**Background**

Towns and industrial estates need compact transformer substations that keep the lights on when one feed is lost. Utilities buy them complete, fed by two 10 kV supplies. The first supply is metered and relay-protected. The second belongs to a loop that runs on to the next substation.

**Goals**

- Two transformers of 1600 kVA, 10/0.4 kV, 50 Hz, at continuous full load.
- If one supply or transformer fails, the other can feed both low-voltage sections. The transformers never run in parallel.
- At least three outgoing ways of 630 A on each section.
- One person can isolate, earth and change a high-voltage fuse without reaching live parts, with at most 250 N on any handle.
- A transformer can be exchanged with the roof in place.

**Constraints**

- 40 a year; works cost €150,000 at most, transformers included.
- With gates shut, at most 3.5 m wide, 8.2 m long and 3.0 m high. At most 15.5 t with oil, and no single lift over 12 t.
- Outdoors, IP23, 1.5 kPa of snow. The front gates must hold open in gusts of 18 m/s. Bay air may be 15 K warmer than outside at full load.
- High-voltage side: 12 kV class, 630 A, 20 kA for 1 s, 75 kV impulse. IEC 62271-202 and IEC 61439 apply.
- Single-core 120 mm² grid cables come up through the foundation. High-voltage fuses measure 292 mm between caps. Transformer rollers have a gauge of 820 mm.
- A tray for at least 180 litres under each transformer, drained to the site's oil pit.
- We are a switchgear and enclosure works with machining, painting, coil winding, welding, sheet and section shops. Outside suppliers offer castings, mouldings, forgings, plating, insulators, instruments and complete switching devices.

# The design

**Two supplies on one small plot**

I start with the currents. 1600 kVA is 92 A at 10 kV and 2309 A at 400 V. The high-voltage side is therefore ruled by insulation and faults, and the low-voltage side by copper.

I need six high-voltage cubicles: incomer, transformer feeder and loop cable for the second supply; incomer, voltage transformer and transformer feeder for the first. At 800 mm each, one row is 4.8 m long. Across the house that breaks the 3.5 m limit. Along it, the row plus 2.44 m of transformers and 1.87 m of low-voltage room makes 9.1 m against 8.2 m. So I split the row. Three cubicles stand behind the front gates. At the rear, two face the gates and the third stands square to them. Each supply then has its own compartment, and work on one leaves the other in service.

The transformers are 2020 mm long over their fins. End to end they would add about 2 m to a 7.4 m house, so they stand side by side in a 3.0 m wide module. Each rolls out sideways through its own gates, under the roof.

A concrete house is the usual rival. 19 m of wall, 2.4 m high and 80 mm thick, weighs about 9 t. On top of transformers, oil and switchgear that breaks the 15.5 t limit, so the house is welded steel with 1.5 mm ribbed walls. The whole comes to an estimated 13.8 t, too much for one 12 t lift. I make three modules, 2880, 2440 and 1960 mm long, and weld them together on site.

**Carrying 8.6 t of transformers**

I estimate each transformer at 4.3 t, or 10.5 kN a roller. The rails are 70 x 70 x 4 tube at the 820 mm gauge, 1350 mm long. One roller in mid-span gives 10,500 × 1350 / 4 = 3.5 kN m, or 165 MPa. The beam between the bays takes nearly half of both transformers: 19.3 kN on each rail line, 710 mm from its ends, is 13.7 kN m. With 10 mm walls in a 100 x 80 tube that is 212 MPa. Rails, beam, sills and this module's base beams are therefore S355; most of the remaining frame is S235.

Loaded, the module weighs about 9.8 t. I lift it by four pad eyes and count on only two of them, with 1.3 for snatch: 63 kN each. The long walls are single sheets from post to post, so they work as girder webs between base beam and eave.

**Heat, oil and weather**

Each transformer loses 16 kW. Sealed tanks with fins need no conservator and fit under the roof. Air enters the gates through low louvres and leaves through high ones, helped by one 630 mm fan in each bay. At the fan's free flow of 7000 m³/h the air warms by 7 K; I expect 12 K against the louvres.

The tray under each transformer is 1350 x 2240 x 76 mm. Less the rails, that is about 210 litres to the rim. A drain with a flame trap leads to the pit.

Roofs fall 7° to keep the height down. The worst 40 x 40 x 4 purlin carries a 950 mm strip of snow over 2428 mm: 1.05 kN m and 174 MPa, so purlins are S355 too. At 18 m/s a front gate catches about 600 N. The stay's line of pull passes 92 mm from the hinge, which makes 4 kN in a 16 mm S355 rod.

**A switch that opens without the hand**

Price decides the switching. Only the first supply must have relay protection, so only that one gets a vacuum breaker. The second has two load-break switches that we build from laser-cut steel, copper blades and insulating links. A second breaker would be easier to design in and dearer to buy.

A hand cannot be trusted to part contacts quickly. Closing the switch therefore stretches a spring to about 540 N and carries its crank 3° past centre. Opening tips the crank back, and a 25 mm slot in the drive rod lets the blades run ahead of the handle. If the spring breaks, the end of the slot still pushes the blades open. An arcing blade leaves last, inside a narrow acrylic chute whose walls give off quenching gas. The poles are 185 mm apart with 50 mm bars, which leaves 135 mm between neighbouring bars.

The handle swings 140° and works a 36 mm arm. Its knob is 250 mm from the pivot, so 250 N gives 1.7 kN in the rod at mid-stroke.

To change a fuse, the operator opens the switch and then earths. A rocker between the two levers lets only one leave its open position. A hook on the earthing shaft holds the door until the blades are home, and a pawl keeps them there while the door is open. The switch jaws above stay live, so a steel guard and a 6 mm laminate floor close them off, but for the slots that the blades swing through. In the first section trapped keys enforce the same order around the breaker.

**47 kA at 400 V**

Low-voltage bars are copper, 100 x 10: 2309 / 1000 = 2.3 A/mm². At a peak of 99 kA, bars 120 mm apart push each other with 14 kN/m. Laminate combs leave the feed bars no straight run of more than 500 mm free, which keeps them at 14 × 500² / 10 / 1667 = 210 MPa. Flexible links take up tank hum and misplacement.

The board has two incoming breakers, a tie breaker and four fused ways on each side. Each breaker's closing coil is fed through a break contact of either of the others, so at most two can be in. One stuck contact could defeat that, so the three breakers also have locks that share two keys. A breaker whose key is out stays open.

**What forty a year buys**

Forty houses pay for no press dies or moulds. Panels, doors and cranks are laser-cut, and the cubicles' sheet is folded to an inside radius equal to its 2 mm thickness. Sections are sawn and welded. Laminate is routed and the chutes are milled. High-voltage bars are aluminium, which saves money where current is low: 630 A in a 50 x 10 busbar is 1.3 A/mm². We buy breakers, disconnectors, instruments, fuses, post insulators, hinges, locks and fans. We wind and tank the transformers ourselves: 563 turns to 13 gives 231 V a phase, or 400 V between lines.

**Order of building**

Frames, floors, trays and walls are welded and painted first. The low-voltage board is built aside and lowered in while the roofs are off. With the modules standing end to end, the feed bars go through the bay wall and are bolted to the board from above. Then the transformers roll in and are bolted to the bars. The high-voltage cubicles, also built aside, are lowered in next. Gates, roofs and the cables between modules follow. The cover over the rear cable corner is screwed on last.

**Against the brief**

- Size: met, 3.10 x 7.38 x 2.65 m over lock spindles and roof. The limits are 3.5 x 8.2 x 3.0 m.
- Mass and lift: met on estimates, 13.8 t of 15.5 t and 9.8 t of 12 t.
- Full load and bay air: to be tested; 12 K expected against 15 K.
- Changeover without paralleling: met. Contacts and keys each keep the third breaker out. Through the 2500 A tie breaker, one transformer feeds both sections up to 2309 A together.
- Outgoing ways: met, four of 630 A a side where three are asked.
- Fuse change: missed. The slots in the laminate floor are 36 mm wide, and the live jaws begin about 270 mm above it, within reach of a flat hand. A shutter must close the slots round the open blades before the door opens, and be tested with a probe. Another weak spot is that the earthing blades stand below the fuses, so an upper clip loses its earth when its fuse comes out and relies on the open switch. The upper clips need earthing blades too, which go in after the lower ones to spare the hand.
- Handle force: to be tested; I expect about 140 N at worst from one row of earthing blades. Both rows at once would need 280 N. In turn they need about 210 N, if the first still rubs with half its force. The switch handle has the closing spring to work as well.
- Transformer exchange: met, with 2320 mm between the gate posts for a 2020 mm tank. Sparks from cutting a weld could light spilt oil, so the outer chock is bolted to its rail and the earth lead to the tank's skid.
- 820 mm gauge, 292 mm fuses and cable entry: met. Rollers and fuse clips are drawn to those sizes, and each 120 mm² cable has its own 28 mm hole in a rubber floor seal.
- Oil tray: met, 210 litres for the 180 required.
- Snow: met. Over the widest span of 1050 mm a 2 mm roof sheet would reach 310 MPa in plain bending, and S235 yields at 235. The front and rear roofs are therefore 3 mm: 310 × 4 / 9 = 138 MPa, for 0.1 t more.
- Gusts: to be tested; 4 kN in the stay.
- IP23: to be tested; vent slots are 10 mm wide.
- 630 A, 20 kA and 75 kV: to be tested on the complete switchgear.
- IEC 62271-202 and IEC 61439: not shown yet. The house still needs its type tests, and the low-voltage board its verification of temperature rise and short-circuit strength.
- Cost: not costed. One breaker, aluminium bars and untooled sheet work serve it. Before release, materials, bought units and hours have to be summed against €150,000.

Two more hazards stay open. The load switches close only as fast as the hand moves. Closing onto a fault could burn the operator, so a spring, to be worked out within 250 N, must snap them shut. And near the end of its swing the longest rod pushes only 6.2 mm from its lever's pivot, with the knob at 200 mm. Against a jam, 250 N then puts 250 × 200 / 6.2 = 8 kN in a rod that buckles at 3.5 kN. A bent rod could hide shut blades, so the 10 mm rods need a 6 mm strip welded along them behind the stiles, for 3.5 × 1.6³ = 14 kN, and pins that bear 8 kN. Rods so thick don't pass the 14 mm windows that they enter by, so rods, pins and windows have to be worked out together.

The model that follows lacks the shutters, the upper earthing blades, the closing springs and the stiffer rods yet, and I release it only with all of them.

design.py (build123d, millimetres) builds the pieces and their assembly, and ends with product, the parts list, where each made piece names the folder of its shop programs. Its other words: bodies: what moves as one, the first standing still; joins: how the copies of a body hold; joints: a tree, each at 0 in the pose drawn; stops: copies that meet at the end of a range; loops: pins that close a linkage; followers: pushed along until they touch; springs: their two ends; order: each copy with the way it comes from, and how far; show: about six seconds of the product at work; bends: pressed aside as the other moves; carries: the load of its use; yearly: how many are made in a year; spec: the ratings, loads, sizes and flows of such a product; tools: tool points with their payload; harnesses: wires and cables with their ends, holds and runs, cut to length; fills: oil, gas, sand, potting or vacuum in a vessel, not drawn. Part 1 of 8:

FILE: design.py
"""Compact twin-transformer substation, 2 x 1600 kVA, 10/0.4 kV.

From the front: HV section 2 behind the open gates, the LV room, two transformer bays side by side, HV section 1.
"""

import math
from collections import defaultdict
from contextlib import contextmanager

from build123d import *


SIDES = (-1, 1)
TAPPING_PILOT, TAPPING_HOLE, EARTH_PILOT, RING_T = 3.8, 5.5, 5, 1
BAR_BOLT_D, BAR_BOLT_L, BAR_HOLE, BAR_WASHER, INSERT_DEPTH = 12, 30, 13, (24, 3), 30  # bar and lug joints M12, washer DIN 6908
SHEET, LONG_FOLD_R = 2, 6  # cubicles, doors and the bays' roof; inside bend radii are one thickness, but for the longest folds

# Housing: three welded modules, end to end
FRAME_W, FRAME_H = 2440, 2120
BASE_W, BASE_H, BASE_WALL = 100, 80, 4
POST, LINTEL_H, TUBE_WALL, TUBE_R = 60, 40, 3, 4
FLOOR_T, PLINTH = 4, 60
FLOOR_Z = BASE_H + FLOOR_T
OPENING_W = FRAME_W - 2 * POST
WALL_W, WALL_T, WALL_RIB, RIB_R, REAR_RIB_PITCH = 920, 1.5, 14, 20, 390  # ribbed wall panels
EAVE, EAVE_T = 50, 4  # angle along the top of each wall
WALL_X = FRAME_W / 2 - EAVE_T
FRONT_L, REAR_L = 3 * WALL_W + 2 * POST, 2 * WALL_W + 2 * POST  # depths of the end modules
BAY_W, BAY_H = 3000, 2490  # the transformer module takes a unit of 2200 x 1150 x 2300 on each side
BAY_Y = FRONT_L + FRAME_W / 2
LENGTH = FRONT_L + FRAME_W + REAR_L
ROOF_PITCH, ROOF_START, ROOF_LIP, OVERHANG, PURLIN = 7, 44, 25, 50, 40
FRONT_PURLINS, REAR_PURLINS, BAY_PURLIN = (1050, 1900, 2780), (900, 1860), 560  # up the slope
BAY_PURLIN_H, PURLIN_WALL, SNOW = 60, 4, 0.0015  # for 1.5 kPa of snow
ROOF_T = 3  # front and rear roofs: 138 MPa under snow, where 2 mm would reach 310
ROOF_RISE, ROOF_RUN = math.tan(math.radians(ROOF_PITCH)), math.cos(math.radians(ROOF_PITCH))
RAIN_BAR, RAIN_BAR_Y, FLASHING_T = (4, 20), 110, 4  # the bar leads the run-off to the sides, before it reaches the gates
JAMB_D, LV_DOOR_W = 20, 800  # door of the LV room in the right wall
PARTITION_Y = POST + WALL_W + POST / 2
TRAY_W, TRAY_L, TRAY_H = (BAY_W - 3 * BASE_W) / 2, FRAME_W - 2 * BASE_W, 76
GULLY_D, GULLY_H = 110, 40  # the rest of the oil runs through a flame trap to the site's pit
RAIL_W, RAIL_GAUGE, RAIL_Z = 70, 820, BASE_H + SHEET
BAY_BEAM_WALL, BAY_BEAM_R = 10, 15  # the middle beam carries half of both transformers at 210 MPa, and so does each sill a half of one
CABLE_HOLE, GRID_CABLE_D, GRID_AMPS = 110, 28, 184
HV_CABLE_D, HV_AMPS, TRANSIT = 24, 92, (430, 56)  # single-core cables to the transformers
TRANSIT_Z = {"partition": 165, "front": 2390, "rear": 2270}
HANGER_H, DUCT_D, BEARER_Y, RISER_TIES = 20, 330, 1555, (520, 1750)  # where they rise
LINK_CABLE, LINK_PITCH, LINK_CLEAT = (150, 30), 150, (50, 66)  # mm2 and across: they bear 21 kA for a second, and put 1.9 kN on a cleat at a peak of 50 kA
LINK_HANGER_AT, LINK_HANGER_H, LINK_HANGER_TURN, LINK_CLEAT_X, LINK_CLEAT_TURN = (-855, 1175), 50, -44, -995, -10  # one cleat in the middle of their bend, one under the purlin
LINK_LUG_TURN = 20  # their lugs on the bus point into the bend; they are rubber cables with fine strands, made for tight bends
STEEL_CONDUIT, STEEL_CONDUIT_YS = (16, 1.5), (1090, 1730)  # across and wall; up the slope over the busbars of section 1, 120 clear of them
ACCESS_W, ACCESS_H, ACCESS_AT, ACCESS_LAP = 480, 1700, (-260, 1100), 30  # way into the corner where the cables of section 1 rise, from the wall's middle
ACCESS_SCREWS = [(s * (ACCESS_W / 2 + 10), z) for s in SIDES for z in (-550, 550)]
TERMINATION_L = 260  # from a cable's lug to the cut of its screen: heat-shrunk, with a stress-control tube
STRIP_W, STRIP_T, REAR_STRIP_Y = 40, 4, 1570  # main earth strip
EARTH_TERMINAL, EARTH_TERMINAL_Y = (50, 70, 8), 900  # for the site's earth electrode, one on each HV module
VENT_W, VENT_H, VENT_PITCH, VENTS = 10, 120, 30, 16  # slots that a finger does not pass
GABLE_VENTS, GABLE_VENT_H, GABLE_VENT_Z = 30, 60, 50
RIB_FOOT, RIB_CREST, BAY_RIB_PITCH, PARTITION_RIB_PITCH, CHEEK_START = 100, 60, 240, 320, POST + 10
TIE_SLOT, TIE_PITCH, FOOT_W, TRANSIT_R, CONDUIT_HOLE = (5, 14), 20, 30, 20, 16  # what carries cables
BEARER_H, BEARER_D, BEARER_T = 50, 30, 3
EYE_L, EYE_W, EYE_T, EYE_BEVEL, EYE_HOLE, EYE_AT = 80, 70, 12, 20, 32, 45  # lifting lugs
END_EYES, BAY_EYES = (500, 400), 150  # from a module's ends
PAD_EYE_W, PAD_EYE_T, PAD_EYE_KNEE, PAD_EYE_LEAN = 160, 20, 60, 25  # those of the transformer module: 63 kN on one gives 200 MPa in it and 65 in the beam's flanges
PAD_EYE_L, PAD_EYE_AT, PAD_EYE_HOLE = 130, 80, 36  # from the knee

# Gates: sizes from the middle of their frame's face, on the ground
LEAF_W, LEAF_D, LEAF_Z, SEAL_T, SEAL_GAP = 1200, 33, 35, 6, 4  # a shut leaf squeezes the foam by a third, and by a quarter with all play taken up
SEAL_W, HEAD_SEAL_W = 20, 12
LEAF_TOP = {FRAME_H: FRAME_H + 32, BAY_H: BAY_H - 25}
LEAF_X, LEAF_Y = LEAF_W / 2 + 5, -LEAF_D - SEAL_GAP
SKIN_Y = LEAF_Y + SHEET  # the leaf's inner face
GATE_HINGE, GATE_HINGE_FACE = (20, 140, 12), 8  # barrel, length, pin
HINGE_X, HINGE_Y = LEAF_X + LEAF_W / 2 + GATE_HINGE[0] / 2, -GATE_HINGE[0] / 2
HINGE_PITCH, GATE_SWING, FRONT_OPEN = 760, 92, (92, 86.5)
FOLD_BACK = 190  # the other gates have no stays and fold right back
RIB_W, RIB_D, RIB_PITCH, RIB_X, RIB_Z = 110, 16, 345, 650, (135, 2075)
LOCK_X, LOCK_R, LOCK_TURN, BOLT_X, BOLT_Y, BOLT_D, BOLT_THROW, KEEP_HOLE = 205, 25, 90, -50, 25, 10, 30, 16
LOCK_PIN = LOCK_R * math.sin(math.radians(LOCK_TURN / 2))
BOLT_CLEAR, GUIDE_INSET = 5, 130
RIB_LAND, RIB_FLANK, SEAM_W, SEAM_T = 14, 16, 40, 3  # the ribs' folds, and the strip over the seam
SPINDLE_D, SPINDLE_HEAD, SPINDLE_TAIL, LOCK_BOSS_D, LOCK_FLANGE = 16, (25, 12), (10, 25), 23, (30, 4)  # across, long
KEY_PIN_D, KEY_PIN_L, KEY_PIN_PITCH = 5, 6, 14  # the gates open only to the crew's two-pin key
LOCK_WASHER_T, LOCK_WASHER_GAP = 3, 2.4  # rubber under the spindle's head seals it and brakes it
SPINDLE_FACE = LEAF_Y - LOCK_WASHER_GAP - SPINDLE_HEAD[1]
LOCK_CRANK_Y, LOCK_CRANK_W, LOCK_CRANK_T, ROD_HOOK, ROD_BEND = BOLT_Y + 20, 26, 5, 36, 15
GUIDE_W, GUIDE_FOOT, GUIDE_T, GUIDE_EDGE = 40, 45, 4, 15
STAY_T, STAY_EDGE, STAY_EYE_W, STAY_EYE_FOOT, STAY_GUIDE_W, STAY_GUIDE_FOOT = 5, 21, 140, 65, 50, 26
BOLT_TAPER, KEEP_PLAY = 3, 0.2  # the tapered tips draw the leaf onto its seal, and the rods then bear on the keeps' outer edges
KEEP_Y = BOLT_Y + (KEEP_HOLE - BOLT_D) / 2 - KEEP_PLAY
SILL_KEEPS, LINTEL_KEEPS = ([(BOLT_X, KEEP_Y), (LOCK_X + s * LOCK_PIN, KEEP_Y)] for s in SIDES)
STAY_L, STAY_D, STAY_EYE, STAY_Y, STAY_H = 310, 16, (985, -9), 40, 32  # the rod passes 92 from the hinge: 5 kN and 280 MPa in a gust of 20 m/s
STAY_HOLE = STAY_D + 0.5
STAY_SHAPE = STAY_D, [(0, 0, -28), (0, 0, 18), (STAY_L, 0, 18), (STAY_L, 0, -16)], 20
STAY_HEAD, STAY_KEYHOLE = (24, 6), 30  # the head under the guide goes in through a keyhole beyond the travel
GATE_BOND_Z, GATE_BOND_L = (2055, 2010), 320  # earth studs on leaf and post, and the lead between them
FOLD_BOND = (1125, 120, 380)  # on the gates that fold back: from the middle, from the top, and its length
LOUVRE_W, LOUVRE_H, LOUVRE_Z = 1000, 680, (630, 1890)  # transformer gates
BAY_FAN, ROOM_FAN, ROOM_FAN_AT = (630, 160), (250, 90), (2720, 2262)  # across and deep: 16 kW leave a bay with 12 K, 4.5 kW the LV room with 15 K
FAN_ROUTE, FAN_LANE = (45, 2200), 1130  # their conduit through the bay wall, and along it from the bay's middle

# Flush doors
DOOR_D, DOOR_GAP, DOOR_SWING, DOOR_ASLANT = 20, 4, 100, 4
DOOR_SWINGS = {"transformer 1 door": 80, "transformer 2 door": 143, "loop door": 143, "LV room door": 175}  # until they meet what stands beside them
DOOR_HINGE, DOOR_HINGE_LEAF = (14, 80, 8), 22
DOOR_HINGE_Y = 2 * SHEET - math.sqrt((DOOR_HINGE[0] / 2 + 2 * SHEET) ** 2 - (DOOR_GAP / 2 + 2 * SHEET) ** 2)  # the barrel lies in the seam
CAM_HOLE, CAM_INSET, CAM_L, HATCH_HOLE, BARB = 29, 52, 66, 22, 0.5
KEYWAY, KEY_BOW, RELEASE_OUT = (2, 8), (18, 22), 14
GRIP = 0.04  # how far the spring of a bought unit is drawn into what it grips

# Cubicles: sizes from the middle of the front's lower edge
CUBICLE_W, CUBICLE_D, CUBICLE_H, FASCIA_H, SIDE_H = 800, 800, 1760, 205, 1700
CUBICLE_Y, CUBICLE_Z, EDGE = 170, FLOOR_Z + PLINTH, CUBICLE_W / 2 - 1
STILE_D, FASCIA_D, CAM_SLOT = 60, 40, (5, 110)  # deep flanges take the thrust of the drives' rods
RELAY_D, RELAY_SIDE_H = 950, 1850  # the two relay cubicles of section 1
RELAY_Y, SIDE_CUBICLE_Y = 945, 545  # from the rear frame's face
MOUNT_BACK, CABLE_BACK = 30, 200  # mounting plane and cable entry, from a cubicle's back
INNER_W = 2 * (EDGE - SHEET)

# Switchgear: sizes from the mounting plane at the height of the main shaft
POLE_PITCH, INSULATOR_H, INSULATOR_ROW, STUD_L = 185, 130, 210, 18
POLES = (-POLE_PITCH, 0, POLE_PITCH)
BAR_W, BAR_T, BAR_END, LUG_T = 50, 6, 18, 4
CONTACT_T, BAR_R, TONGUE_OUT, TONGUE_DOWN, TONGUE_H, LUG_DOWN = 6, 9, 60, 40, 40, 100
TONGUE_X = (CONTACT_T - BAR_W) / 2  # tongues and blades stand at one edge of each pole
PAD_Y, BLADE_Y, JAW_Z = -INSULATOR_H - CONTACT_T, -INSULATOR_H - TONGUE_OUT, INSULATOR_ROW - TONGUE_DOWN
SWITCH_W, SWITCH_H, SWITCH_T, SWITCH_BOLTS = 610, 520, 5, (520, 240)
SHAFT_D, SHAFT_Y, BUSH_HOLE, CRANK_R = 25, -35, 32, 60
BUFFER_D, BUFFER_H, BUFFER_UP, BUFFER_ARM_W = 25, 30, 92, 22  # the opening switch presses it in by 1
BLADE_W, BLADE_T, ARCING_BLADE_T, TIE_UP, LINK_L, LINK_T, EARTH_BLADE_L = 30, 5, 8, 85, 172.5, 5, 230
BLADE_SCREWS, BLADE_SHOULDER = (-JAW_Z, JAW_Z - 40), 30  # at the hinge and under the jaw
CONTACT_SPRING = {"wire": 2.5, "outer": 16, "active_coils": 3.5, "free_length": 23.5, "fitted_length": BLADE_SHOULDER - CONTACT_T - BLADE_T, "ends": "closed"}  # 200 N
CHUTE_RS, CHUTE_ARC, HORN_END, CHUTE_CHEEK = (358, 390, 404), (84, 114), 98, 8  # about the blades' hinge: mouth, slot's roof and back
CHUTE_WASHER = (18, 1.6)
CHUTE_SLOT = (TONGUE_X - CONTACT_T / 2 - ARCING_BLADE_T - 1, TONGUE_X + CONTACT_T / 2)
SPRING_X, SPRING_R, SPRING_ANCHOR, SPRING_PIN_D, SPRING_GROOVE_D, SPRING_WIRE = 364.5, 90, (SHAFT_Y, 205), 12, 9, 4
PAST_CENTRE, SWITCH_SHAFT_L = 3, 698  # the spring passes the shaft's end
SWITCH_CRANK_R, LOST_MOTION = 50, 25  # the shaft turns 85 degrees, the last 20 with the blades at rest; without the spring the handle still forces 53, a gap of 140
HOOK_X, HOOK_RS, HOOK_T, HOOK_SPOKE, KEEPER_UP = 192, (276, 302), 6, (-24, 2), 7  # the hook on the earthing shaft that holds the door
PAWL_Y, PAWL_UP, PAWL_W, PAWL_T, PAWL_PLAY = 46, 170, 20, 20, 0.3  # the pawl that holds the hook while the door is open; its pin stands so far over the shaft
PAWL_NOSE, PAWL_TAIL, PAWL_FALL = (-12, -156), 50, 8
PAWL_PIN_D, PAWL_PIN_TAIL, PAWL_PIN_HEAD = 12, 10, (18, 4)
BRAID_X, BRAID_DROP, BRAID_L = 250, 170, 245  # from each earthing shaft to the cubicle's side
FUSE_BODY, FUSE_CAP, FUSE_OUT = 292, (45, 33), 55  # HV fuse 292
FUSE_PITCH = FUSE_BODY + FUSE_CAP[1]
BUS_BACK, BUS_X = (590, 390, 190), 362  # L1, L2, L3 in section 2; L3, L2, L1 in section 1. In every cubicle L1 is the left pole
BUS_T = 10  # 2.2 kN/m at a peak of 50 kA: 100 MPa in an overhanging bar, 2.7 kN on its insulator
UNIT_FEET, LADDER_W = (-220, 220), 30
SWITCH_D, SWITCH_BOLT_D, SWITCH_HOLE, RAIL_H, RAIL_T, CRANK_WINDOW, BEARER_WINDOW = 72, 10, 11, 70, 12, 44, (300, 140)
LINK_CRANK_W, LINK_CRANK_HUB, HINGE_TRIM = 20, 40, 7  # the earthed cranks keep 120 from blades and hinges through their swing
FRAME_WAIST, FRAME_SHOULDER = -50, (80, 120)  # the frame's flanges are cut back to keep 120 from the contacts
LINK_W, LINK_CRANK_T, LINK_PIN_D, TIE_D, TIE_HOLE, TIE_L, BLADE_HOLE, BLADE_THREAD, ARC_TIP = 28, 6, 10, 12, 12.1, 2 * POLE_PITCH + 30, 10.1, 8, (16, 60)
SHAFT_PLATE, SHAFT_PLATE_T, BUS_STRIP_W, BUS_STRIP_T, BUFFER_THREAD = 60, 6, 40, 12, (8, 10)
COMB_T, COMB_BACK, COMB_BLADE_W, COMB_SLIT, COMB_LEAD, COMB_PINCH = 6, 40, 32, 120, 12, 0.08
# Each fork is set by hand 1 closer than the tongue is thick, for 150 N a finger; it is drawn as the tongue spreads it
CLIP_T, CLIP_W, CLIP_VEE, CLIP_FLANK, CLIP_FREE = 1.5, 30, 15, 9, 2.5  # each jaw is bent so many degrees further than it sits: 40 N
BLADE_BEVEL, BLADE_BEVEL_ANGLE = 4, 20  # leads a pair of blades onto its jaw
COMB_BEVEL, COMB_BEVEL_ANGLE = 3, 30  # lets an earthing fork find a tongue that stands up to 2 aside
TONGUE_TAPER, TONGUE_TAPER_ANGLE, TONGUE_TAPER_YS = 8, 8, (-80, -40)  # spreads the fork with 120 N: 105 MPa in its root, 140 N at the knob
COMB_MOUTH = (EARTH_BLADE_L - 35, EARTH_BLADE_L + COMB_LEAD)  # the bevelled length of a fork, from the shaft's axis
DROPPER_DIP, DROPPER_LAP, BREAKER_STEP = 140, 38, (45, 48)
SWITCH_Z, BREAKER_Z, BREAKER_RAIL_Y, LEDGE_W = 1270, 880, 290, 60
BUS_ISOLATOR_Z, LINE_ISOLATOR_Z = SWITCH_Z + RELAY_SIDE_H - SIDE_H, 480
VT_ISOLATOR_Z = BUS_ISOLATOR_Z - LUG_DOWN

# Hand drives: sizes from the stile's face at the height of the pivot
PIVOT_Y, HANDLE_UP, HANDLE_DOWN, HANDLE_SWING, HANDLE_L, NECK_L = -50, 105, 255, 140, 225, 85
ISOLATOR_HANDLE_L = 175  # on the relay cubicles
SHORT_SWING = 120  # two handles of the VT cubicle stand close over each other
ARM_R, ARM_SETTINGS, NOSE_R, PLUNGER_AT, PLUNGER_PULL = 36, (-25, 0, 25, 50), 60, (32, 125), 7
LEVER_T, ROD_X, CHEEK_X, CHEEK_T, PIVOT_D = 10, (6, 16), (-5.5, 23.5), (4, 3), 12
DISC_R, NOTCH_DEPTH, NOTCH_FLANK, TOOTH_R, TOOTH_ROOT, TOOTH_PLAY = 48, 4.5, 35, 4, 20, 1  # the interlock between two drives
ROCKER_X, ROCKER_Y, BACK_PLATE_T = (-4, 2), 31, 8
DRIVE_BOLTS = [(x, z) for x in (-38, 38) for z in (-88, 38)]
KEY_LOCK_D, KEY_LOCK_L, KEY_KNOB = 46, 40, (16, 8)  # trapped-key locks on the drives of the VT cubicle
KEY_BOLT_OUT, KEY_BOLT_PULL = (14, 36), (11, 16)  # from the left into the lever; from the right through it into the other sector
SLIM_LOCK, SLIM_LOCK_UP, KEY_PLUG_D = (24, 22, 38), 6, 14  # those of the other drives of section 1, with two cylinders
KEY_PILOT, HALF_HOLE = (4.5, 5), 5  # only its pilot enters a keyed earthing lever that stands closed, so its keys stay trapped while it earths
TWIN_BOLT_UP, TWIN_KNOB_D = 12, 11  # the incomer's disconnectors have a bolt for each cylinder
# A key comes out only when its bolt is right home. The lower bolt goes home at both ends of the stroke, so the release key returns and the breaker can close;
# the upper one finds a hole only in the open lever, which it then locks while its key is away at an earthing drive.
KEY_SOURCES = {  # where the key of each lock comes from; a release gives up its key only while the vacuum breaker is off, and cuts the breaker's closing circuit
    "incomer 1 bus isolator": ["left key release"], "incomer 1 line isolator": ["right key release"], "transformer 1 switch": ["left key release"],
    "incomer 1 breaker earthing": ["incomer 1 bus isolator", "incomer 1 line isolator"], "VT bus earthing": ["incomer 1 bus isolator"],
}
BOND_Z = -185  # earth screw under each drive
ROD_SLOTS = {-25: (-120, 30), 0: (-85, 30), 25: (-65, 55), 50: (-55, 90)}
DRIVE_W, DRIVE_ZS, DRIVE_HEEL, DRIVE_BOLT_D, DRIVE_HOLE = 100, (-103, 53), 25, 8, 9
SECTOR_NOSE, CHEEK_NOSE = [(-92, -20), (-92, 30), (-70, DRIVE_ZS[1])], [(-72, -20), (-72, 20), (-40, DRIVE_ZS[1])]
NECK_W, NOSE_W, HANDLE_D, KNOB_THREAD, PLUNGER_THREAD, PLUNGER_HOLE, PIVOT_COLLAR = 22, 12, 14, (10, 18), 12, 7, 16
ROD_W, ROD_EYE, ROD_CRANKED, PIN_THREAD, PIN_HOLE, PIN_SLOT = 20, 22, [(18, -18), (60, -18), (110, 0)], 6, 8.1, 8.3
CRANK_W, CRANK_HUB, ROD_WINDOW, ROD_WINDOW_X, ROD_WINDOW_RIM, TOOTH_WINDOW = 24, 45, 14, 12, 15, (20, 36)
SPINE_W, SPINE_RELIEF, ROCKER_EDGE, ROCKER_TIP, ROCKER_BELLY = 24, 10, 14, 20, (36, 30)

# Cubicle fronts: doors, drives by their rods, and the places of what the stiles and doors carry
DOOR_Z = (65, CUBICLE_H - 3)
WINDOW_W, WINDOW_H, WINDOW_AT = 106, 82, (-35, 1408)
HATCH_W, HATCH_H, HATCH_LOCK, HATCH_SCREW = 88, 225, 75, -68
SIGN_W, PLATE_W, PLATE_H = 112, 112, 76
PLATE_T, SIGN_DROPS, RELAY_SIGNS = 0.8, (128, 116), ((-12, 1252), (-53, 1312))  # under window and grille; on the two relay doors
WINDOW_R, WINDOW_LIP, PANE_INSET, PANE_T, LAMP_OPENING = 16, 3, 6.5, 3, (64, 110)
RIVET_HOLE, DOOR_RIVETS = 3.2, [(155, 1312), (184, 1312)]
SPARE_HOLE, SPARE_RELAY, SPARE_SWITCH = 5.5, (150, 200), [(0, 859), (0, 935)]  # unused fixings on the relay doors
SCREEN_D, SCREEN_SCREW_Y, SCREEN_ZS, SCREEN_SLOT_PITCH, GUARD_Z, GUARD_LIP = 30, 42, (170, 1650), (20, 140), 1100, 100  # inner screens, taken out with a tool
JAW_BARRIER_T, JAW_SLOT, JAW_BARRIER_PLAY = 6, 36, 5  # insulating floor under the jaws that stay live
TENON_X, TENON_W, TENON_HOLE, TENON_Z, HEEL_X, HEEL_W, TENON_PLAY = 370, 14.5, 16, 1135, 335, 20, 0.4  # its tenons and heels at the back
GUARD_TENON_PITCH, GUARD_TENON_W, GUARD_TENON_L = 340, 40, 12  # its two tenons through the guard
SWITCH_FRONT = {
    "doors": {"door": {"xs": (-275, 205), "zs": DOOR_Z, "hinge": -1, "hinges": (268, 1545), "locks": (378, 1444), "key": 1444}},
    "drives": {"switch": "Switch rod", "earthing": "Earthing rod"}, "interlock": "Switch",
    "hatch": (-342, 1032), "plate": (312, 1692), "bond": (335, 100), "fittings": {"Lamp switch": [(-342, 855)], "Key socket": [(260, 1550)]},
    "holes": [(-364, 1652), (-307, 1652)], "screen": ("Switch guard", [(-1, SCREEN_ZS[1]), (1, GUARD_Z + 70)]),
}
LOOP_FRONT = {**SWITCH_FRONT, "drives": {}, "screen": ("Loop screen", [*((-1, z) for z in SCREEN_ZS), (1, sum(SCREEN_ZS) / 2)])}
SIDE_FRONT = {
    "doors": {"door": {**SWITCH_FRONT["doors"]["door"], "xs": (-205, 275), "hinge": 1}}, "drive x": -344,
    "drives": {"switch": "Fuse isolator rod", "earthing": "Earthing rod"}, "interlock": "Switch",
    "screen": SWITCH_FRONT["screen"], "hatch": (342, 835), "fittings": {"Lamp switch": [(342, 680)], "Key socket": [(-260, 1550)]},
}
RELAY_DOOR = {"xs": (-266, 266), "hinge": 1, "hinges": (905, 1604), "locks": (1020, 1475), "inset": 42}
CABLE_DOOR = {**RELAY_DOOR, "zs": (DOOR_Z[0], 710), "hinges": (225, 550), "locks": (520,), "key": 520}
CABLE_SCREEN = ("Cable screen", [(-1, 660), (1, 110)])
TEST_SPOTS = [(x, z) for x in (-325, 325) for z in (1532, 1626)]
INCOMER_FRONT = {
    "doors": {"relay door": {**RELAY_DOOR, "zs": (747, DOOR_Z[1]), "spare": (139, 1572), "key": RELAY_DOOR["locks"][0]}, "cable door": CABLE_DOOR},
    "drives": {"bus isolator": "Bus isolator rod", "breaker earthing": "Breaker earthing rod", "line isolator": "Line isolator rod", "line earthing": "Line earthing rod"},
    "interlock": "Incomer", "screen": CABLE_SCREEN, "hatch": (330, 176), "plate": (335, 1706),
    "fittings": {"Lamp switch": [(365, 400)], "Key release": [(-290, 1402), (290, 1402)], "Test socket": TEST_SPOTS[1:], "Trip lever": TEST_SPOTS[:1]},
    "holes": [(x + s * 36, z) for x, _ in TEST_SPOTS[::2] for z in (1532, 1652) for s in SIDES],
}
VT_FRONT = {
    "doors": {"relay door": {**RELAY_DOOR, "zs": (767, DOOR_Z[1]), "spare": (153, 1561), "key": RELAY_DOOR["locks"][1]}, "cable door": CABLE_DOOR},
    "drives": {"isolator": "VT isolator rod", "earthing": "VT earthing rod", "bus earthing": "Bus earthing rod"}, "interlock": "VT", "keyed": True, "screen": CABLE_SCREEN,
    "hatch": (330, 176), "plate": (335, 1706), "fittings": {"Lamp switch": [(327, 448)], "Key socket": [(315, 1140)], "Blanking cover": [(351, 1300)]},
}
INCOMER_DEVICES = {
    "Protection relay": [(-100, 1566)], "Control switch": [(-178, 1356), (-76, 1356)], "Cam switch": [(69, 1116), (161, 1116)],
    "Flag relay": [(11 + 90 * k, 1377) for k in range(3)], "Twin lamp": [(36 + 90 * k, 1308) for k in range(3)],
    "Amber lamp": [(-173, 1149)], "Red lamp": [(-107, 1149)], "Blue lamp": [(-41, 1149)], "Close button": [(-140, 1093)], "Trip button": [(-74, 1093)],
}
VT_DEVICES = {
    "Protection relay": [(-79, 1551)], "Control switch": [(-181, 1320)], "Voltmeter": [(65, 1320)], "Cam switch": [(182, 1320), (-120, 897), (120, 897)],
    "Flag relay": [(x, 1176) for x in (-182, -71, 28, 118, 208)], "Twin lamp": [(x, 1108) for x in (-149, -38, 53, 143, 233)],
    "Amber lamp": [(-120, 1002), (120, 1002)], "Red lamp": [(0, 1002)],
}
CUT_OUTS = {  # the others take the 22 mm hole
    "Protection relay": (150, 182), "Voltmeter": (112, 112), "Flag relay": (46, 32), "Twin lamp": (20, 54), "Control switch": (46, 46),
    "Cam switch": (46, 46), "Lamp switch": (12, 30), "Test socket": (40, 16), "Trip lever": (40, 16), "Blanking cover": (50, 108), "Meter window": (340, 214), "Power meter": (92, 92),
    "Auxiliary fuse switch": (90, 140),
}
DEVICE_HOLE, METER_AT, METER_D, RELAY_BOX_D = 22.5, (-4, 926), 75, 140
GRILLE_W, GRILLE_H, GRILLE_Z, GRILLE_PITCH = 150, 100, 508, 33
GRILLE_WEB, METER_BASE, SIDE_FLANGE, LOOM_TAB, LOOM_TAB_Y = 3.5, 8, 70, (44, 34), 30
DEPTHS = {  # behind the panel; the others are 45 deep
    "Protection relay": 120, "Voltmeter": 50, "Flag relay": 80, "Twin lamp": 40, "Control switch": 70, "Cam switch": 70, "Meter window": 8,
    "Lamp switch": 18, "Key socket": 18, "Key release": 18, "Test socket": 18, "Trip lever": 18, "Blanking cover": 8, "Power meter": 60, "Auxiliary fuse switch": 60,
}

# Secondary wiring, in a cubicle's sizes
LAMP_W, LAMP_H, CABLE_CT, CT_TERMINAL_Z, CT_LOOM_Z = 36, 90, (520, 110, 68), 42, 18
CT_WINDOW, CT_LEGS = 70, 32  # each screen's earth lead goes back down through its window and out underneath, so that its current cancels
SCREEN_RETURN = [(16, 52), (22, 32), (38, 19), (65, 18), (100, 17)]  # from the cable's axis and over the floor
TERMINAL_FACES = {"Cubicle lamp": (LAMP_W, LAMP_H, 30), "Energy meter": (180, 190, 40)}  # width, height, and how deep the terminals lie
CABLE_CT_SCREWS = [(s * (CABLE_CT[0] / 2 + 15), 0) for s in SIDES]
LOOM_Y, LOOM_LEAD, DUCT_Z, STILE_LOOM_X, MOUNT_PITCH = 7.5, 22, 1900, 300, 300
TRUNK_X, TRUNK_Y, TRUNK_TOP, TAB_UP = 256.5, 42, 1700, 60
INCOMER_LOOMS, VT_LOOMS = (1062, 1220, 1425), (955, 1050, 1220, 1415)
RAIL_AT, DIN_RAIL, TERMINALS, TERMINAL_PITCH, MODULE = (20, 1240), (35, 7.5, 480), 20, 5.2, 17.5  # top-hat rail EN 60715
TERMINAL_X, BREAKER_X, WIRE_Y, GROMMET_HOLE = 190, 85, 130, 28
UPS_X, UPS_W, UPS_H, UPS_D = -90, 200, 120, 70
AUX_BOX, AUX_BOX_Z, AUX_ROUTE, LIGHT_ROUTE = (250, 90, 200), 1720, (30, 2280), (-1180, 2090)
AUX_BOX_SCREWS = [(s * (AUX_BOX[0] / 2 + 12), 0) for s in SIDES]
INCOMER_NETS = {  # the terminals of each copy in turn
    "Protection relay": ["L N PE IA IB IC MA MB MC UA UB UC TRIP RESET RECLOSE F1 F2 F3"], "Control switch": ["LOCAL CLOSE TRIP", "L RESET"],
    "Cam switch": ["L LOCAL", "L RECLOSE"], "Flag relay": [f"F{k} N L S{k}" for k in (1, 2, 3)], "Twin lamp": [f"S{k} N" for k in (1, 2, 3)],
    "Amber lamp": ["READY N"], "Red lamp": ["ON N"], "Blue lamp": ["OFF N"], "Close button": ["LOCAL CLOSE"], "Trip button": ["L TRIP"],
    "Terminal strip": ["L N PE CLOSE TRIP ON OFF READY IA IB IC IN UA UB UC"], "Energy meter": ["MA MB MC IN UA UB UC"],
    "Key release": ["OFF N CLOSE KEY1", "OFF N KEY1 KEY2"], "Test socket": ["ON OFF", "CLOSE TRIP", "UA UB UC"], "Trip lever": ["L TRIP"],
}
VT_NETS = {
    "Protection relay": ["L N PE UA UB UC UN RESET LOW FAULT ALARM F1 F2 F3 F4 F5"], "Control switch": ["L RESET"], "Voltmeter": ["V1 V2"],
    "Cam switch": ["UA UB UC V1 V2", "L LOW", "L FAULT"], "Flag relay": [f"F{k} N L S{k}" for k in range(1, 6)], "Twin lamp": [f"S{k} N" for k in range(1, 6)],
    "Amber lamp": ["LOW N", "FAULT N"], "Red lamp": ["ALARM N"], "Terminal strip": ["L N PE UA UB UC UN"], "Key socket": ["L N"],
}
ACB_NETS = "L N P1 P2 P3"
SLEEVE, CONDUIT, WIRE_ENDS = "grey sleeve", "grey conduit 10", {"ferrule": 5, "screw": 1, "ring M6": 11, "ring M12": 11, "weld": 1, "solder": 1}
SIGNAL_WIRE, HV_LEAD = ("1 mm2 grey", 0.5), ("16 mm2 PTFE brown", 53)  # size, colour and amps
HEAVY_EARTH, SCREEN_WIRE = "150 mm2 flex green-yellow", "16 mm2 flex green-yellow"  # the first bears 20 kA for a second, or 47 kA for 0.3
TAP_WIRE = ("6 mm2 silicone black", 10)  # ahead of the auxiliary fuses: under 0.5 m, sleeved and clear of all steel
WIRES = {
    **dict.fromkeys(("L", "AUX"), ("1.5 mm2 brown", 2)), **dict.fromkeys(("N", "AUXN"), ("1.5 mm2 blue", 2)), "PE": ("1.5 mm2 green-yellow",),
    "FAN": ("1.5 mm2 brown", 4), "FANN": ("1.5 mm2 blue", 4),
    **dict.fromkeys("IA IB IC IN MA MB MC".split(), ("1.5 mm2 black", 5)), **dict.fromkeys("UA UB UC UN VA VB VC".split(), ("1.5 mm2 red", 2)),
}

# Transformers, 1600 kVA: sizes from the ground under the tank's middle; y runs along the tank
TRANSFORMER_X = 780
TANK_W, TANK_L, TANK_Z, TANK_H, TANK_FLOOR_T, RIM_W, RIM_T, COVER_T = 560, 1460, 240, 1390, 6, 60, 8, 10
RIM_Z = TANK_Z + TANK_H
COVER_Z = RIM_Z + RIM_T + COVER_T
FIN_T, FIN_GAP, FIN_D, FIN_PITCH, FIN_RIM, FINS = 1.2, 7, 280, 45, 145, (11, 31)
ROLLER_D, SKID_W, SKID_L, SKID_H = 125, 140, 980, 110
LIMB_PITCH, WINDOW_Z = 460, (530, 1230)
CORE_STEPS = ((270, 74), (240, 144), (200, 196), (140, 242))  # sheet width, stack: 1.55 T at 17.8 V a turn
CLAMP_H, CLAMP_W, CLAMP_L, CLAMP_R, CLAMP_ROD_Y, END_BOARD_T = 140, 60, 1280, 16, 604, 40
HOOP_W, HOOP_T, HOOP_R, HOOP_PITCH = 50, 10, 15, 360
LEAD_W, LEAD_T, LEAD_R, LEAD_X, LEAD_POCKET, LEAD_LANES, LEAD_Z = 55, 10, 15, -153, 60, (-220, -248), 1400  # from the foils to the LV stems
LV_COIL, COIL_BARRIER, HV_COIL = (292, 342), (353, 361), (372, 448)  # 13 turns of foil 620 x 1.25; 563 turns of 18 mm2 and taps; 4.5%, so 47 kA at 400 V
LV_BUSHING_X, LV_BUSHING_PITCH, HV_BUSHING_X, HV_BUSHING_PITCH = -120, 180, 140, 260
LV_HOLE, LV_STEM, HV_HOLE, HV_CIRCLE = 90, 48, 74, 123  # bushings 1 kV 3150 A and 24 kV 250 A
LV_PORCELAIN, HV_PORCELAIN = (-40, 85), (-110, 250)  # under and over the cover's top
LV_INSERT = (150, 690, 20)  # stainless, so that no magnetic steel closes round a stem
BUSHING_NUT, FLAG_D, FLAG_BOSS, FLAG_THREAD_L, FLAG_T, FLAG_EARS = (70, 18), 76, (107, 175), 60, 20, (62, 32)  # nut across and high; boss over the cover; ears' reach and width
STEM_CLAMP_D, STEM_CLAMP_GRIP, STEM_CLAMP_L, STEM_CLAMP_LEAN = 28, 28, 40, 35
LV_HEAD, HV_HEAD, GASKET_T, GASKET_GAP, TAP_SWITCH_D = (70, 18), (24, 6), 4, 3.3, 80
EAR_W, EAR_H, EAR_R, EAR_HOLE, EAR_HOLE_UP, EAR_PITCH = 160, 105, 12, 40, 55, 1000  # four lifting ears, 11 kN each
FLOOR_LAP, WALL_LAP, COVER_LAP, DRAIN_HOLE, FITTING_D, AXLE_D, SKID_T = 15, 10, 10, 28, 30, 25, 6
CHOCK_T, CHOCK = 12, [(27, 0), (110, 0), (110, 15), (75, 40), (65, 40), (27, 1)]
CHOCK_FOOT, CHOCK_BOLTS = ((72, 128), 50, 8), [(x, y) for x in (86, 114) for y in (-17, 17)]  # under the outer chock, from its roller's middle
SKID_EARTH = (SKID_L / 2 - 20, 190)  # bolt of the tank's earth lead
CLAMP_T, CLAMP_BOLT, CLAMP_HOLE, LIMB_HOLE, OIL_WAY, OIL_WAY_PITCH, WELD_ROOM = 10, (16, 280), 17.5, 281, 24, 26, 45
CLEAT_L, CLEAT_H, CLEAT_Y, CLEAT_DOWN = 1010, 310, -75, 190
LV_SEAT, HV_SEAT, SEAT_H, HV_STEM, STEM_OUT = 124, 110, 22, 12, {"LV": 75, "HV": 50}
HV_CORE_R, HV_SHED_R, HV_SHEDS = 25, 46, (4, 45, 140)  # sheds: count, pitch, middle
PRESS_RING, PRESS_RING_T, HV_STUD_D, HV_STUD_L = (95, 153), 6, 10, 40
FEED_Z, HV_X, HV_TIP = COVER_Z + 240, TRANSFORMER_X + HV_BUSHING_X, COVER_Z + HV_PORCELAIN[1] + STEM_OUT["HV"]

# LV board: sizes from the middle of its front on the floor
PANEL_W, BOARD_D, BOARD_H, BOARD_Y = 780, 650, 1950, 2165
LV_BAR_W, LV_BAR_T, LV_PITCH, LV_BUS_Y = 100, 10, 120, 300
LV_BUS_Z = (820, 635, 450, 265)  # a, b, c at 185 centres, and the earthed neutral
ACB_W, ACB_H, ACB_D, ACB_Z, ACB_X, ACB_PAD_Y, ACB_PAD_T = 430, 430, 395, 1060, 65, 460, 20
ACB_PAD_Z, TIE_TAP_Y = (ACB_Z + 145, ACB_Z + 285), ACB_PAD_Y + LV_BAR_W + 20
FEEDERS, FEEDER_PITCH, FEEDER_Y, CT_Z, FLANGE_HOLE, COVER_EDGE = 4, 150, 200, 1560, 25, 12
PAD_OFF, POWER_METER_Z, BOARD_DUCT = (ACB_PAD_T + LV_BAR_T) / 2, 1680, (36, 1830)
AUX_FUSE_X, AUX_FUSE_TERMINALS = PANEL_W + 170, 90
BOARD_DEVICES = {device: [(s * x, POWER_METER_Z) for s in SIDES] for device, x in (("Power meter", PANEL_W), ("Auxiliary fuse switch", AUX_FUSE_X))}
FUSE_STRIP_W, FUSE_STRIP_TOP = 99, 300
FUSE_LID_H, FUSE_LID_INSET, FUSE_LID_PLAY = 170, 15, 6
WALL_PLATE, WALL_PLATE_LAP, LAMINATE_T = (520, 220), 30, 10
WALL_PLATE_SCREWS = [(s * (WALL_PLATE[0] - WALL_PLATE_LAP) / 2, 0) for s in SIDES]
LV_BAR_R, LV_BAR_HOLE, TAP_FOOT, FEED_LANE, FEED_JOG, JOG_ANGLE = 15, 13.5, 85, 430, 400, 45
JOINT_PITCH, JOINT_OFF, JOINT_PLATE, JOINT_BOLT_L = (40, 50), 10, (76, 90, 6), 35  # bar end 100: four holes, 20 and 60 from the end
FLEX_L, FLEX_FREE, FLEX_BOW = 210, 80, 18  # the foils take up 5 of misplacement, and the tank's hum
BRACE_EDGE, BRACE_BACK, BRACE_T = 50, 70, 20  # combs on the feed bars, at most 500 apart: 14 kN/m and 210 MPa at a peak of 99 kA
STUB_BRACE_X, SHORT_BRACE_Y, JOG_BRACES = 475, -160, (45, 540)
RISER_BRACE_ZS, TIE_BRACE_Z = (857, 1410), 900  # combs on the upright bars of the board: 530 clear at most, 210 MPa in the neutral
SUPPORT_W, SUPPORT_H, SUPPORT_LAP, UPRIGHT_FLANGE, DUCT_HOLE = 190, 800, 40, 50, 44
SHELF_T, SHELF_LIP, ACB_FRONT, ACB_FACE = 4, 40, 10, (300, 320)
BARRIER_Z, BARRIER_H, BARRIER_T, BARRIER_BACK, BARRIER_HOOK_T = 1200, 100, 24, 35, 10
GATE_SWITCH_AT, GATE_SWITCH_SCREWS = (-1161, 0, 1222), [(-14, s * 32) for s in SIDES]
SWITCH_POST_HOLES = [(FRAME_W / 2 + GATE_SWITCH_AT[0] + x, GATE_SWITCH_AT[2] + z) for x, z in GATE_SWITCH_SCREWS]

# ---------------------------------------------------------------- Features that the pieces share

CUT = Mode.SUBTRACT
AXES = {"x": (Plane.YZ, Vector(1, 0, 0)), "y": (Plane.XZ, Vector(0, 1, 0)), "z": (Plane.XY, Vector(0, 0, 1))}


def about(size, middle=0):
    return middle - size / 2, middle + size / 2


def row(count, pitch, middle=0):
    return [middle + (k - (count - 1) / 2) * pitch for k in range(count)]


def grid(us, vs):
    return [(u, v) for u in us for v in vs]


def polar(centre, radius, angle):
    return centre[0] + radius * math.cos(math.radians(angle)), centre[1] + radius * math.sin(math.radians(angle))


def bearing(start, end):
    return math.degrees(math.atan2(end[1] - start[1], end[0] - start[0]))


def elbow(centre, arm, pin, link, side):
    """The angle of an arm about centre whose tip a link ties to pin."""
    far = math.dist(centre, pin)
    return bearing(centre, pin) + side * math.degrees(math.acos((arm**2 + far**2 - link**2) / (2 * arm * far)))


def slab(sketch, axis, span, mode=Mode.ADD):
    """Extrudes a sketch, drawn on the other two axes, over a span of this one."""
    plane, way = AXES[axis]
    extrude(Pos(way * min(span)) * plane.location * sketch, abs(span[1] - span[0]), dir=way, mode=mode)


def block(xs, ys, zs, mode=Mode.ADD):
    with Locations(tuple(sum(span) / 2 for span in (xs, ys, zs))):
        Box(*(abs(span[1] - span[0]) for span in (xs, ys, zs)), mode=mode)


def boss(d, axis, span, spots=((0, 0),), mode=Mode.ADD):
    with BuildSketch() as discs:
        with Locations(*spots):
            Circle(d / 2)
    slab(discs.sketch, axis, span, mode)


def drill(d, axis, span, spots=((0, 0),)):
    boss(d, axis, span, spots, CUT)


def oblong(w, h, r=0, spots=((0, 0),)):
    with BuildSketch() as shape:
        with Locations(*spots):
            if 2 * r >= min(w, h):
                SlotOverall(max(w, h), min(w, h), rotation=90 * (h > w))
            elif r:
                RectangleRounded(w, h, r)
            else:
                Rectangle(w, h)
    return shape.sketch


def outline(points, r=0):
    with BuildSketch() as shape:
        Polygon(*points, align=None)
        if r:
            fillet(shape.vertices(), r)
    return shape.sketch


def hexagon(flats):
    with BuildSketch() as shape:
        RegularPolygon(flats / 2, 6, major_radius=False)
    return shape.sketch


def ring_sector(centre, radii, angles):
    with BuildSketch() as shape:
        with BuildLine():
            arcs = [CenterArc(centre, r, angles[0], angles[1] - angles[0]) for r in radii]
            for end in (0, 1):
                Line(arcs[0] @ end, arcs[1] @ end)
        make_face()
    return shape.sketch


def folded(points, t, r=None):
    """The section of a strip of thickness t whose middle runs through points, bent to an inside radius r."""
    path, middle = [Vector(*p) for p in points], (r or t) + t / 2
    ways = [(b - a).normalized() for a, b in zip(path, path[1:])]
    lefts = [Vector(-w.Y, w.X) for w in ways]
    with BuildSketch() as section:
        with BuildLine():
            for off in about(t):
                last = path[0] + lefts[0] * off
                for k, corner in enumerate(path[1:-1]):
                    turn = math.atan2(ways[k].cross(ways[k + 1]).Z, ways[k].dot(ways[k + 1]))
                    radius = math.copysign(middle, turn)
                    centre = corner - ways[k] * radius * math.tan(turn / 2) + lefts[k] * radius
                    arc = [centre + n * (off - radius) for n in (lefts[k], (lefts[k] + lefts[k + 1]).normalized(), lefts[k + 1])]
                    Line(last, arc[0])
                    ThreePointArc(*arc)
                    last = arc[2]
                Line(last, path[-1] + lefts[-1] * off)
            for k in (0, -1):
                Line(path[k] - lefts[k] * t / 2, path[k] + lefts[k] * t / 2)
        make_face()
    return section.sketch


def channel(span, depth, t=SHEET, turned=False, r=None):
    """A folded channel: its back covers span on the first axis and its legs reach depth on the second, or the other way round."""
    a, b, back = min(span) + t / 2, max(span) - t / 2, math.copysign(t / 2, depth)
    points = [(a, depth), (a, back), (b, back), (b, depth)]
    return folded([p[::-1] for p in points] if turned else points, t, r)


def pan(xs, zs, depth, r=SHEET):
    """A sheet with its outer face on y = 0 and four rims folded to y = depth, the corners relieved."""
    relief = r + SHEET + 1
    slab(channel(xs, depth, r=r), "z", (zs[0] + relief, zs[1] - relief))
    slab(channel(zs, depth, turned=True, r=r), "x", (xs[0] + relief, xs[1] - relief))


def box_tube(us, vs, wall, axis, span, r=TUBE_R):
    w, h, middle = us[1] - us[0], vs[1] - vs[0], [(sum(us) / 2, sum(vs) / 2)]
    slab(oblong(w, h, r, middle), axis, span)
    slab(oblong(w - 2 * wall, h - 2 * wall, r - wall, middle), axis, span, CUT)


def lathe(profile, axis="z", mode=Mode.ADD):
    """Revolves a profile of (radius, place along the axis)."""
    if axis == "z":
        revolve(Plane.XZ.location * outline(profile), Axis.Z, mode=mode)
    elif axis == "y":
        revolve(outline(profile), Axis.Y, mode=mode)
    else:
        revolve(outline([p[::-1] for p in profile]), Axis.X, mode=mode)


def bent_rod(d, points, radius):
    with BuildLine() as path:
        FilletPolyline(*points, radius=radius)
    with BuildSketch(Plane(points[0], z_dir=Vector(points[1]) - Vector(points[0]))) as section:
        Circle(d / 2)
    sweep(section.sketch, path.wire())


def coil_spring(sizes):
    with BuildPart() as spring:
        boss(sizes["outer"], "z", (0, sizes["fitted_length"]))
        drill(sizes["outer"] - 2 * sizes["wire"], "z", (0, sizes["fitted_length"]))
    return spring.part


# ---------------------------------------------------------------- Standard fasteners

HEX = {6: (10, 4, 5.2), 8: (13, 5.3, 6.8), 10: (16, 6.4, 8.4), 12: (18, 7.5, 10.8), 16: (24, 10, 14.8)}  # flats, head, nut


def hex_bolt(d, length):
    with BuildPart() as bolt:
        slab(hexagon(HEX[d][0]), "z", (0, HEX[d][1]))
        boss(d, "z", (-length, 0))
    return bolt.part


def hex_nut(d, collar=0):
    flats, _, high = HEX[d]
    with BuildPart() as nut:
        slab(hexagon(flats), "z", (0, high))
        if collar:
            boss(flats - 0.5, "z", (high, collar))
        drill(d, "z", (0, max(high, collar)))
    return nut.part


def pan_screw(d, length):
    with BuildPart() as screw:
        lathe([(0, -length), (d / 2, -length), (d / 2, 0), (0.95 * d, 0), (0.95 * d, 0.35 * d), (0.6 * d, 0.75 * d), (0, 0.75 * d)])
        for w, h in ((d, 0.2 * d), (0.2 * d, d)):
            block(about(w), about(h), (0.3 * d, d), CUT)
    return screw.part


def make_earth_screw():
    return hex_bolt(6, 10)


def make_screw_m5x12():
    return pan_screw(5, 12)


def make_bolt_m6x16():
    return hex_bolt(6, 16)


def make_bolt_m8x16():
    return hex_bolt(8, 16)


def make_bolt_m10x16():
    return hex_bolt(10, 16)


def make_bolt_m12x25():
    return hex_bolt(12, 25)


def make_bar_bolt():
    """Its captive conical washer is drawn as pressed flat."""
    d, t = BAR_WASHER
    with BuildPart() as bolt:
        with Locations((0, 0, t)):
            add(hex_bolt(12, BAR_BOLT_L))
        boss(d, "z", (0, t))
    return bolt.part


def make_sealing_nut():
    with BuildPart() as nut:  # the ring in its flange seals the stem's thread
        add(hex_nut(12))
        lathe([(6, 0), (13, 0), (13, 2), (6, 5)])
    return nut.part


def make_nut_m12():
    return hex_nut(12)


def make_lock_nut_m16():
    return hex_nut(16, 19.6)


def make_tapping_screw():
    return pan_screw(4.8, 16)


def make_security_screw():
    with BuildPart() as screw:
        lathe([(0, -16), (2.4, -16), (2.4, 0), (4.7, 0), (4.7, 1.5), (3, 3.5), (0, 3.5)])
        slab(hexagon(4), "z", (1, 3.5), CUT)
        boss(1.5, "z", (1, 3))
    return screw.part


def make_weld_stud():
    with BuildPart() as stud:
        boss(6, "z", (0, 16))
        slab(hexagon(HEX[6][0]), "z", (RING_T, RING_T + HEX[6][2]))
    return stud.part


def shoulder_screw(d, length, thread_d, thread_l, head, key):
    top = length + head[1]
    with BuildPart() as screw:
        lathe([(0, -thread_l), (thread_d / 2, -thread_l), (thread_d / 2, 0), (d / 2, 0), (d / 2, length), (head[0] / 2, length), (head[0] / 2, top), (0, top)])
        slab(hexagon(key), "z", (length + 2, top), CUT)
    return screw.part


def make_shoulder_screw():
    return shoulder_screw(8, 8, 6, 9.5, (13, 5.5), 4)


def make_chute_bolt():
    d, t = CHUTE_WASHER
    with BuildPart() as bolt:
        with Locations((0, 0, t)):
            add(hex_bolt(6, 16))
        boss(d, "z", (0, t))
    return bolt.part


def make_rod_screw():
    return shoulder_screw(8, 12, 6, 9.5, (13, 5.5), 4)


def make_blade_screw():
    return shoulder_screw(10, BLADE_SHOULDER, 8, 11, (16, 7), 5)


# ---------------------------------------------------------------- Housing


def base_beam(length, holes=()):
    with BuildPart() as beam:
        box_tube((0, BASE_W), (0, BASE_H), BASE_WALL, "x", about(length))
        for s in SIDES:
            slab(outline([(s * length / 2, 0), (s * length / 2, BASE_W), (s * (length / 2 - BASE_W), BASE_W)]), "z", (0, BASE_H), CUT)
        if holes:
            drill(KEEP_HOLE, "z", (BASE_H - BASE_WALL, BASE_H), holes)
    return beam.part


def plain_tube(w, h, wall, length, r=TUBE_R):
    with BuildPart() as tube:
        box_tube(about(w), (0, h), wall, "x", about(length), r)
    return tube.part


def make_sill():
    return base_beam(FRAME_W, SILL_KEEPS)


def make_front_base_beam():
    return base_beam(FRONT_L)


def make_rear_base_beam():
    return base_beam(REAR_L)


def make_bay_base_beam():
    return base_beam(BAY_W)


def make_cross_member():
    return plain_tube(BASE_W, BASE_H, BASE_WALL, FRAME_W - 2 * BASE_W)


def make_middle_beam():
    return plain_tube(BASE_W, BASE_H, BAY_BEAM_WALL, FRAME_W - 2 * BASE_W, BAY_BEAM_R)


def corner_post(top):
    """Its outer face lies on x = 0; the head is mitred to the lintel."""
    with BuildPart() as post:
        box_tube((0, POST), about(POST), TUBE_WALL, "z", (BASE_H, top))
        slab(outline([(0, top), (POST, top), (POST, top - LINTEL_H)]), "y", about(POST), CUT)
    return post.part


def make_post():
    return corner_post(FRAME_H)


def make_bay_post():
    return corner_post(BAY_H)

def make_lintel():
    with BuildPart() as lintel:
        box_tube((0, POST), (-LINTEL_H, 0), TUBE_WALL, "x", about(FRAME_W))
        for s in SIDES:
            slab(outline([(s * FRAME_W / 2, 0), (s * FRAME_W / 2, -LINTEL_H), (s * OPENING_W / 2, -LINTEL_H)]), "y", (0, POST), CUT)
        drill(KEEP_HOLE, "z", (-LINTEL_H, TUBE_WALL - LINTEL_H), LINTEL_KEEPS)
    return lintel.part


def eave_angle(length):
    with BuildPart() as angle:
        slab(outline([(0, 0), (EAVE, 0), (EAVE, EAVE_T), (EAVE_T, EAVE_T), (EAVE_T, EAVE), (0, EAVE)]), "x", about(length - 2 * POST))
    return angle.part


def make_front_eave():
    return eave_angle(FRONT_L)


def make_rear_eave():
    return eave_angle(REAR_L)


def make_bay_eave():
    return eave_angle(BAY_W)


def ribbed_wall(width, top, ribs):
    """Its outer face lies on y = 0; the ribs are folded inward."""
    near, far = WALL_T / 2, WALL_RIB - WALL_T / 2
    folds = [(x + dx, y) for x in ribs for dx, y in ((-RIB_FOOT / 2, near), (-RIB_CREST / 2, far), (RIB_CREST / 2, far), (RIB_FOOT / 2, near))]
    with BuildPart() as wall:
        slab(folded([(-width / 2, near), *folds, (width / 2, near)], WALL_T, RIB_R), "z", (BASE_H, top - EAVE_T))
    return wall.part


def make_wall_panel():
    return ribbed_wall(WALL_W, FRAME_H, row(4, WALL_W / 4))


def make_wide_wall_panel():
    return ribbed_wall(3 * WALL_W, FRAME_H, row(12, WALL_W / 4))


def make_rear_wall():
    return ribbed_wall(2 * WALL_W, FRAME_H, row(4, REAR_RIB_PITCH))


def make_access_wall():
    """A rib stands on each side of its opening."""
    ribs = row(4, REAR_RIB_PITCH)
    with BuildPart() as wall:
        add(ribbed_wall(2 * WALL_W, FRAME_H, [ribs[0], 2 * ACCESS_AT[0] - ribs[0], ribs[-1]]))
        slab(oblong(ACCESS_W, ACCESS_H, TRANSIT_R, [ACCESS_AT]), "y", (0, WALL_T), CUT)
        drill(TAPPING_PILOT, "y", (0, WALL_T), [(ACCESS_AT[0] + x, ACCESS_AT[1] + z) for x, z in ACCESS_SCREWS])
    return wall.part


def make_access_cover():
    with BuildPart() as cover:  # it is bedded on sealant
        slab(channel(about(ACCESS_W + 2 * ACCESS_LAP), -DOOR_D, r=LONG_FOLD_R), "z", about(ACCESS_H + 2 * ACCESS_LAP))
        drill(TAPPING_HOLE, "y", (-SHEET, 0), ACCESS_SCREWS)
    return cover.part


def bay_wall(transit_z, conduits):
    """One sheet from post to post, so that it works as the web of a girder when the module is lifted. Conduits pass it beside the partition."""
    ribs = sorted(s * (BAY_W / 4 - POST / 2 + k * BAY_RIB_PITCH) for s in SIDES for k in (-2.5, -1.5, 2.5))
    with BuildPart() as wall:
        add(ribbed_wall(BAY_W - 2 * POST, BAY_H, ribs))
        slab(oblong(*TRANSIT, TRANSIT_R, [(-HV_X, transit_z)]), "y", (0, WALL_T), CUT)
        drill(CONDUIT_HOLE, "y", (0, WALL_RIB), conduits)
    return wall.part


def make_bar_wall():
    windows = grid(about(2 * PANEL_W), [FEED_Z])
    with BuildPart() as wall:
        add(bay_wall(TRANSIT_Z["front"], [AUX_ROUTE, FAN_ROUTE]))
        slab(oblong(*(side - 2 * WALL_PLATE_LAP for side in WALL_PLATE), 10, windows), "y", (0, WALL_T), CUT)
        drill(TAPPING_PILOT, "y", (0, WALL_T), [(x + u, z + v) for x, z in windows for u, v in WALL_PLATE_SCREWS])
    return wall.part


def make_cable_wall():
    return bay_wall(TRANSIT_Z["rear"], [(-AUX_ROUTE[0], AUX_ROUTE[1])])


def cable_transit(d):
    with BuildPart() as transit:
        slab(oblong(*TRANSIT, TRANSIT_R), "y", about(20))
        slab(oblong(TRANSIT[0] + 24, TRANSIT[1] + 24, 32), "y", (-10, 0))
        drill(d, "y", about(20), grid(POLES, [0]))
    return transit.part


def make_cable_transit():
    return cable_transit(HV_CABLE_D)
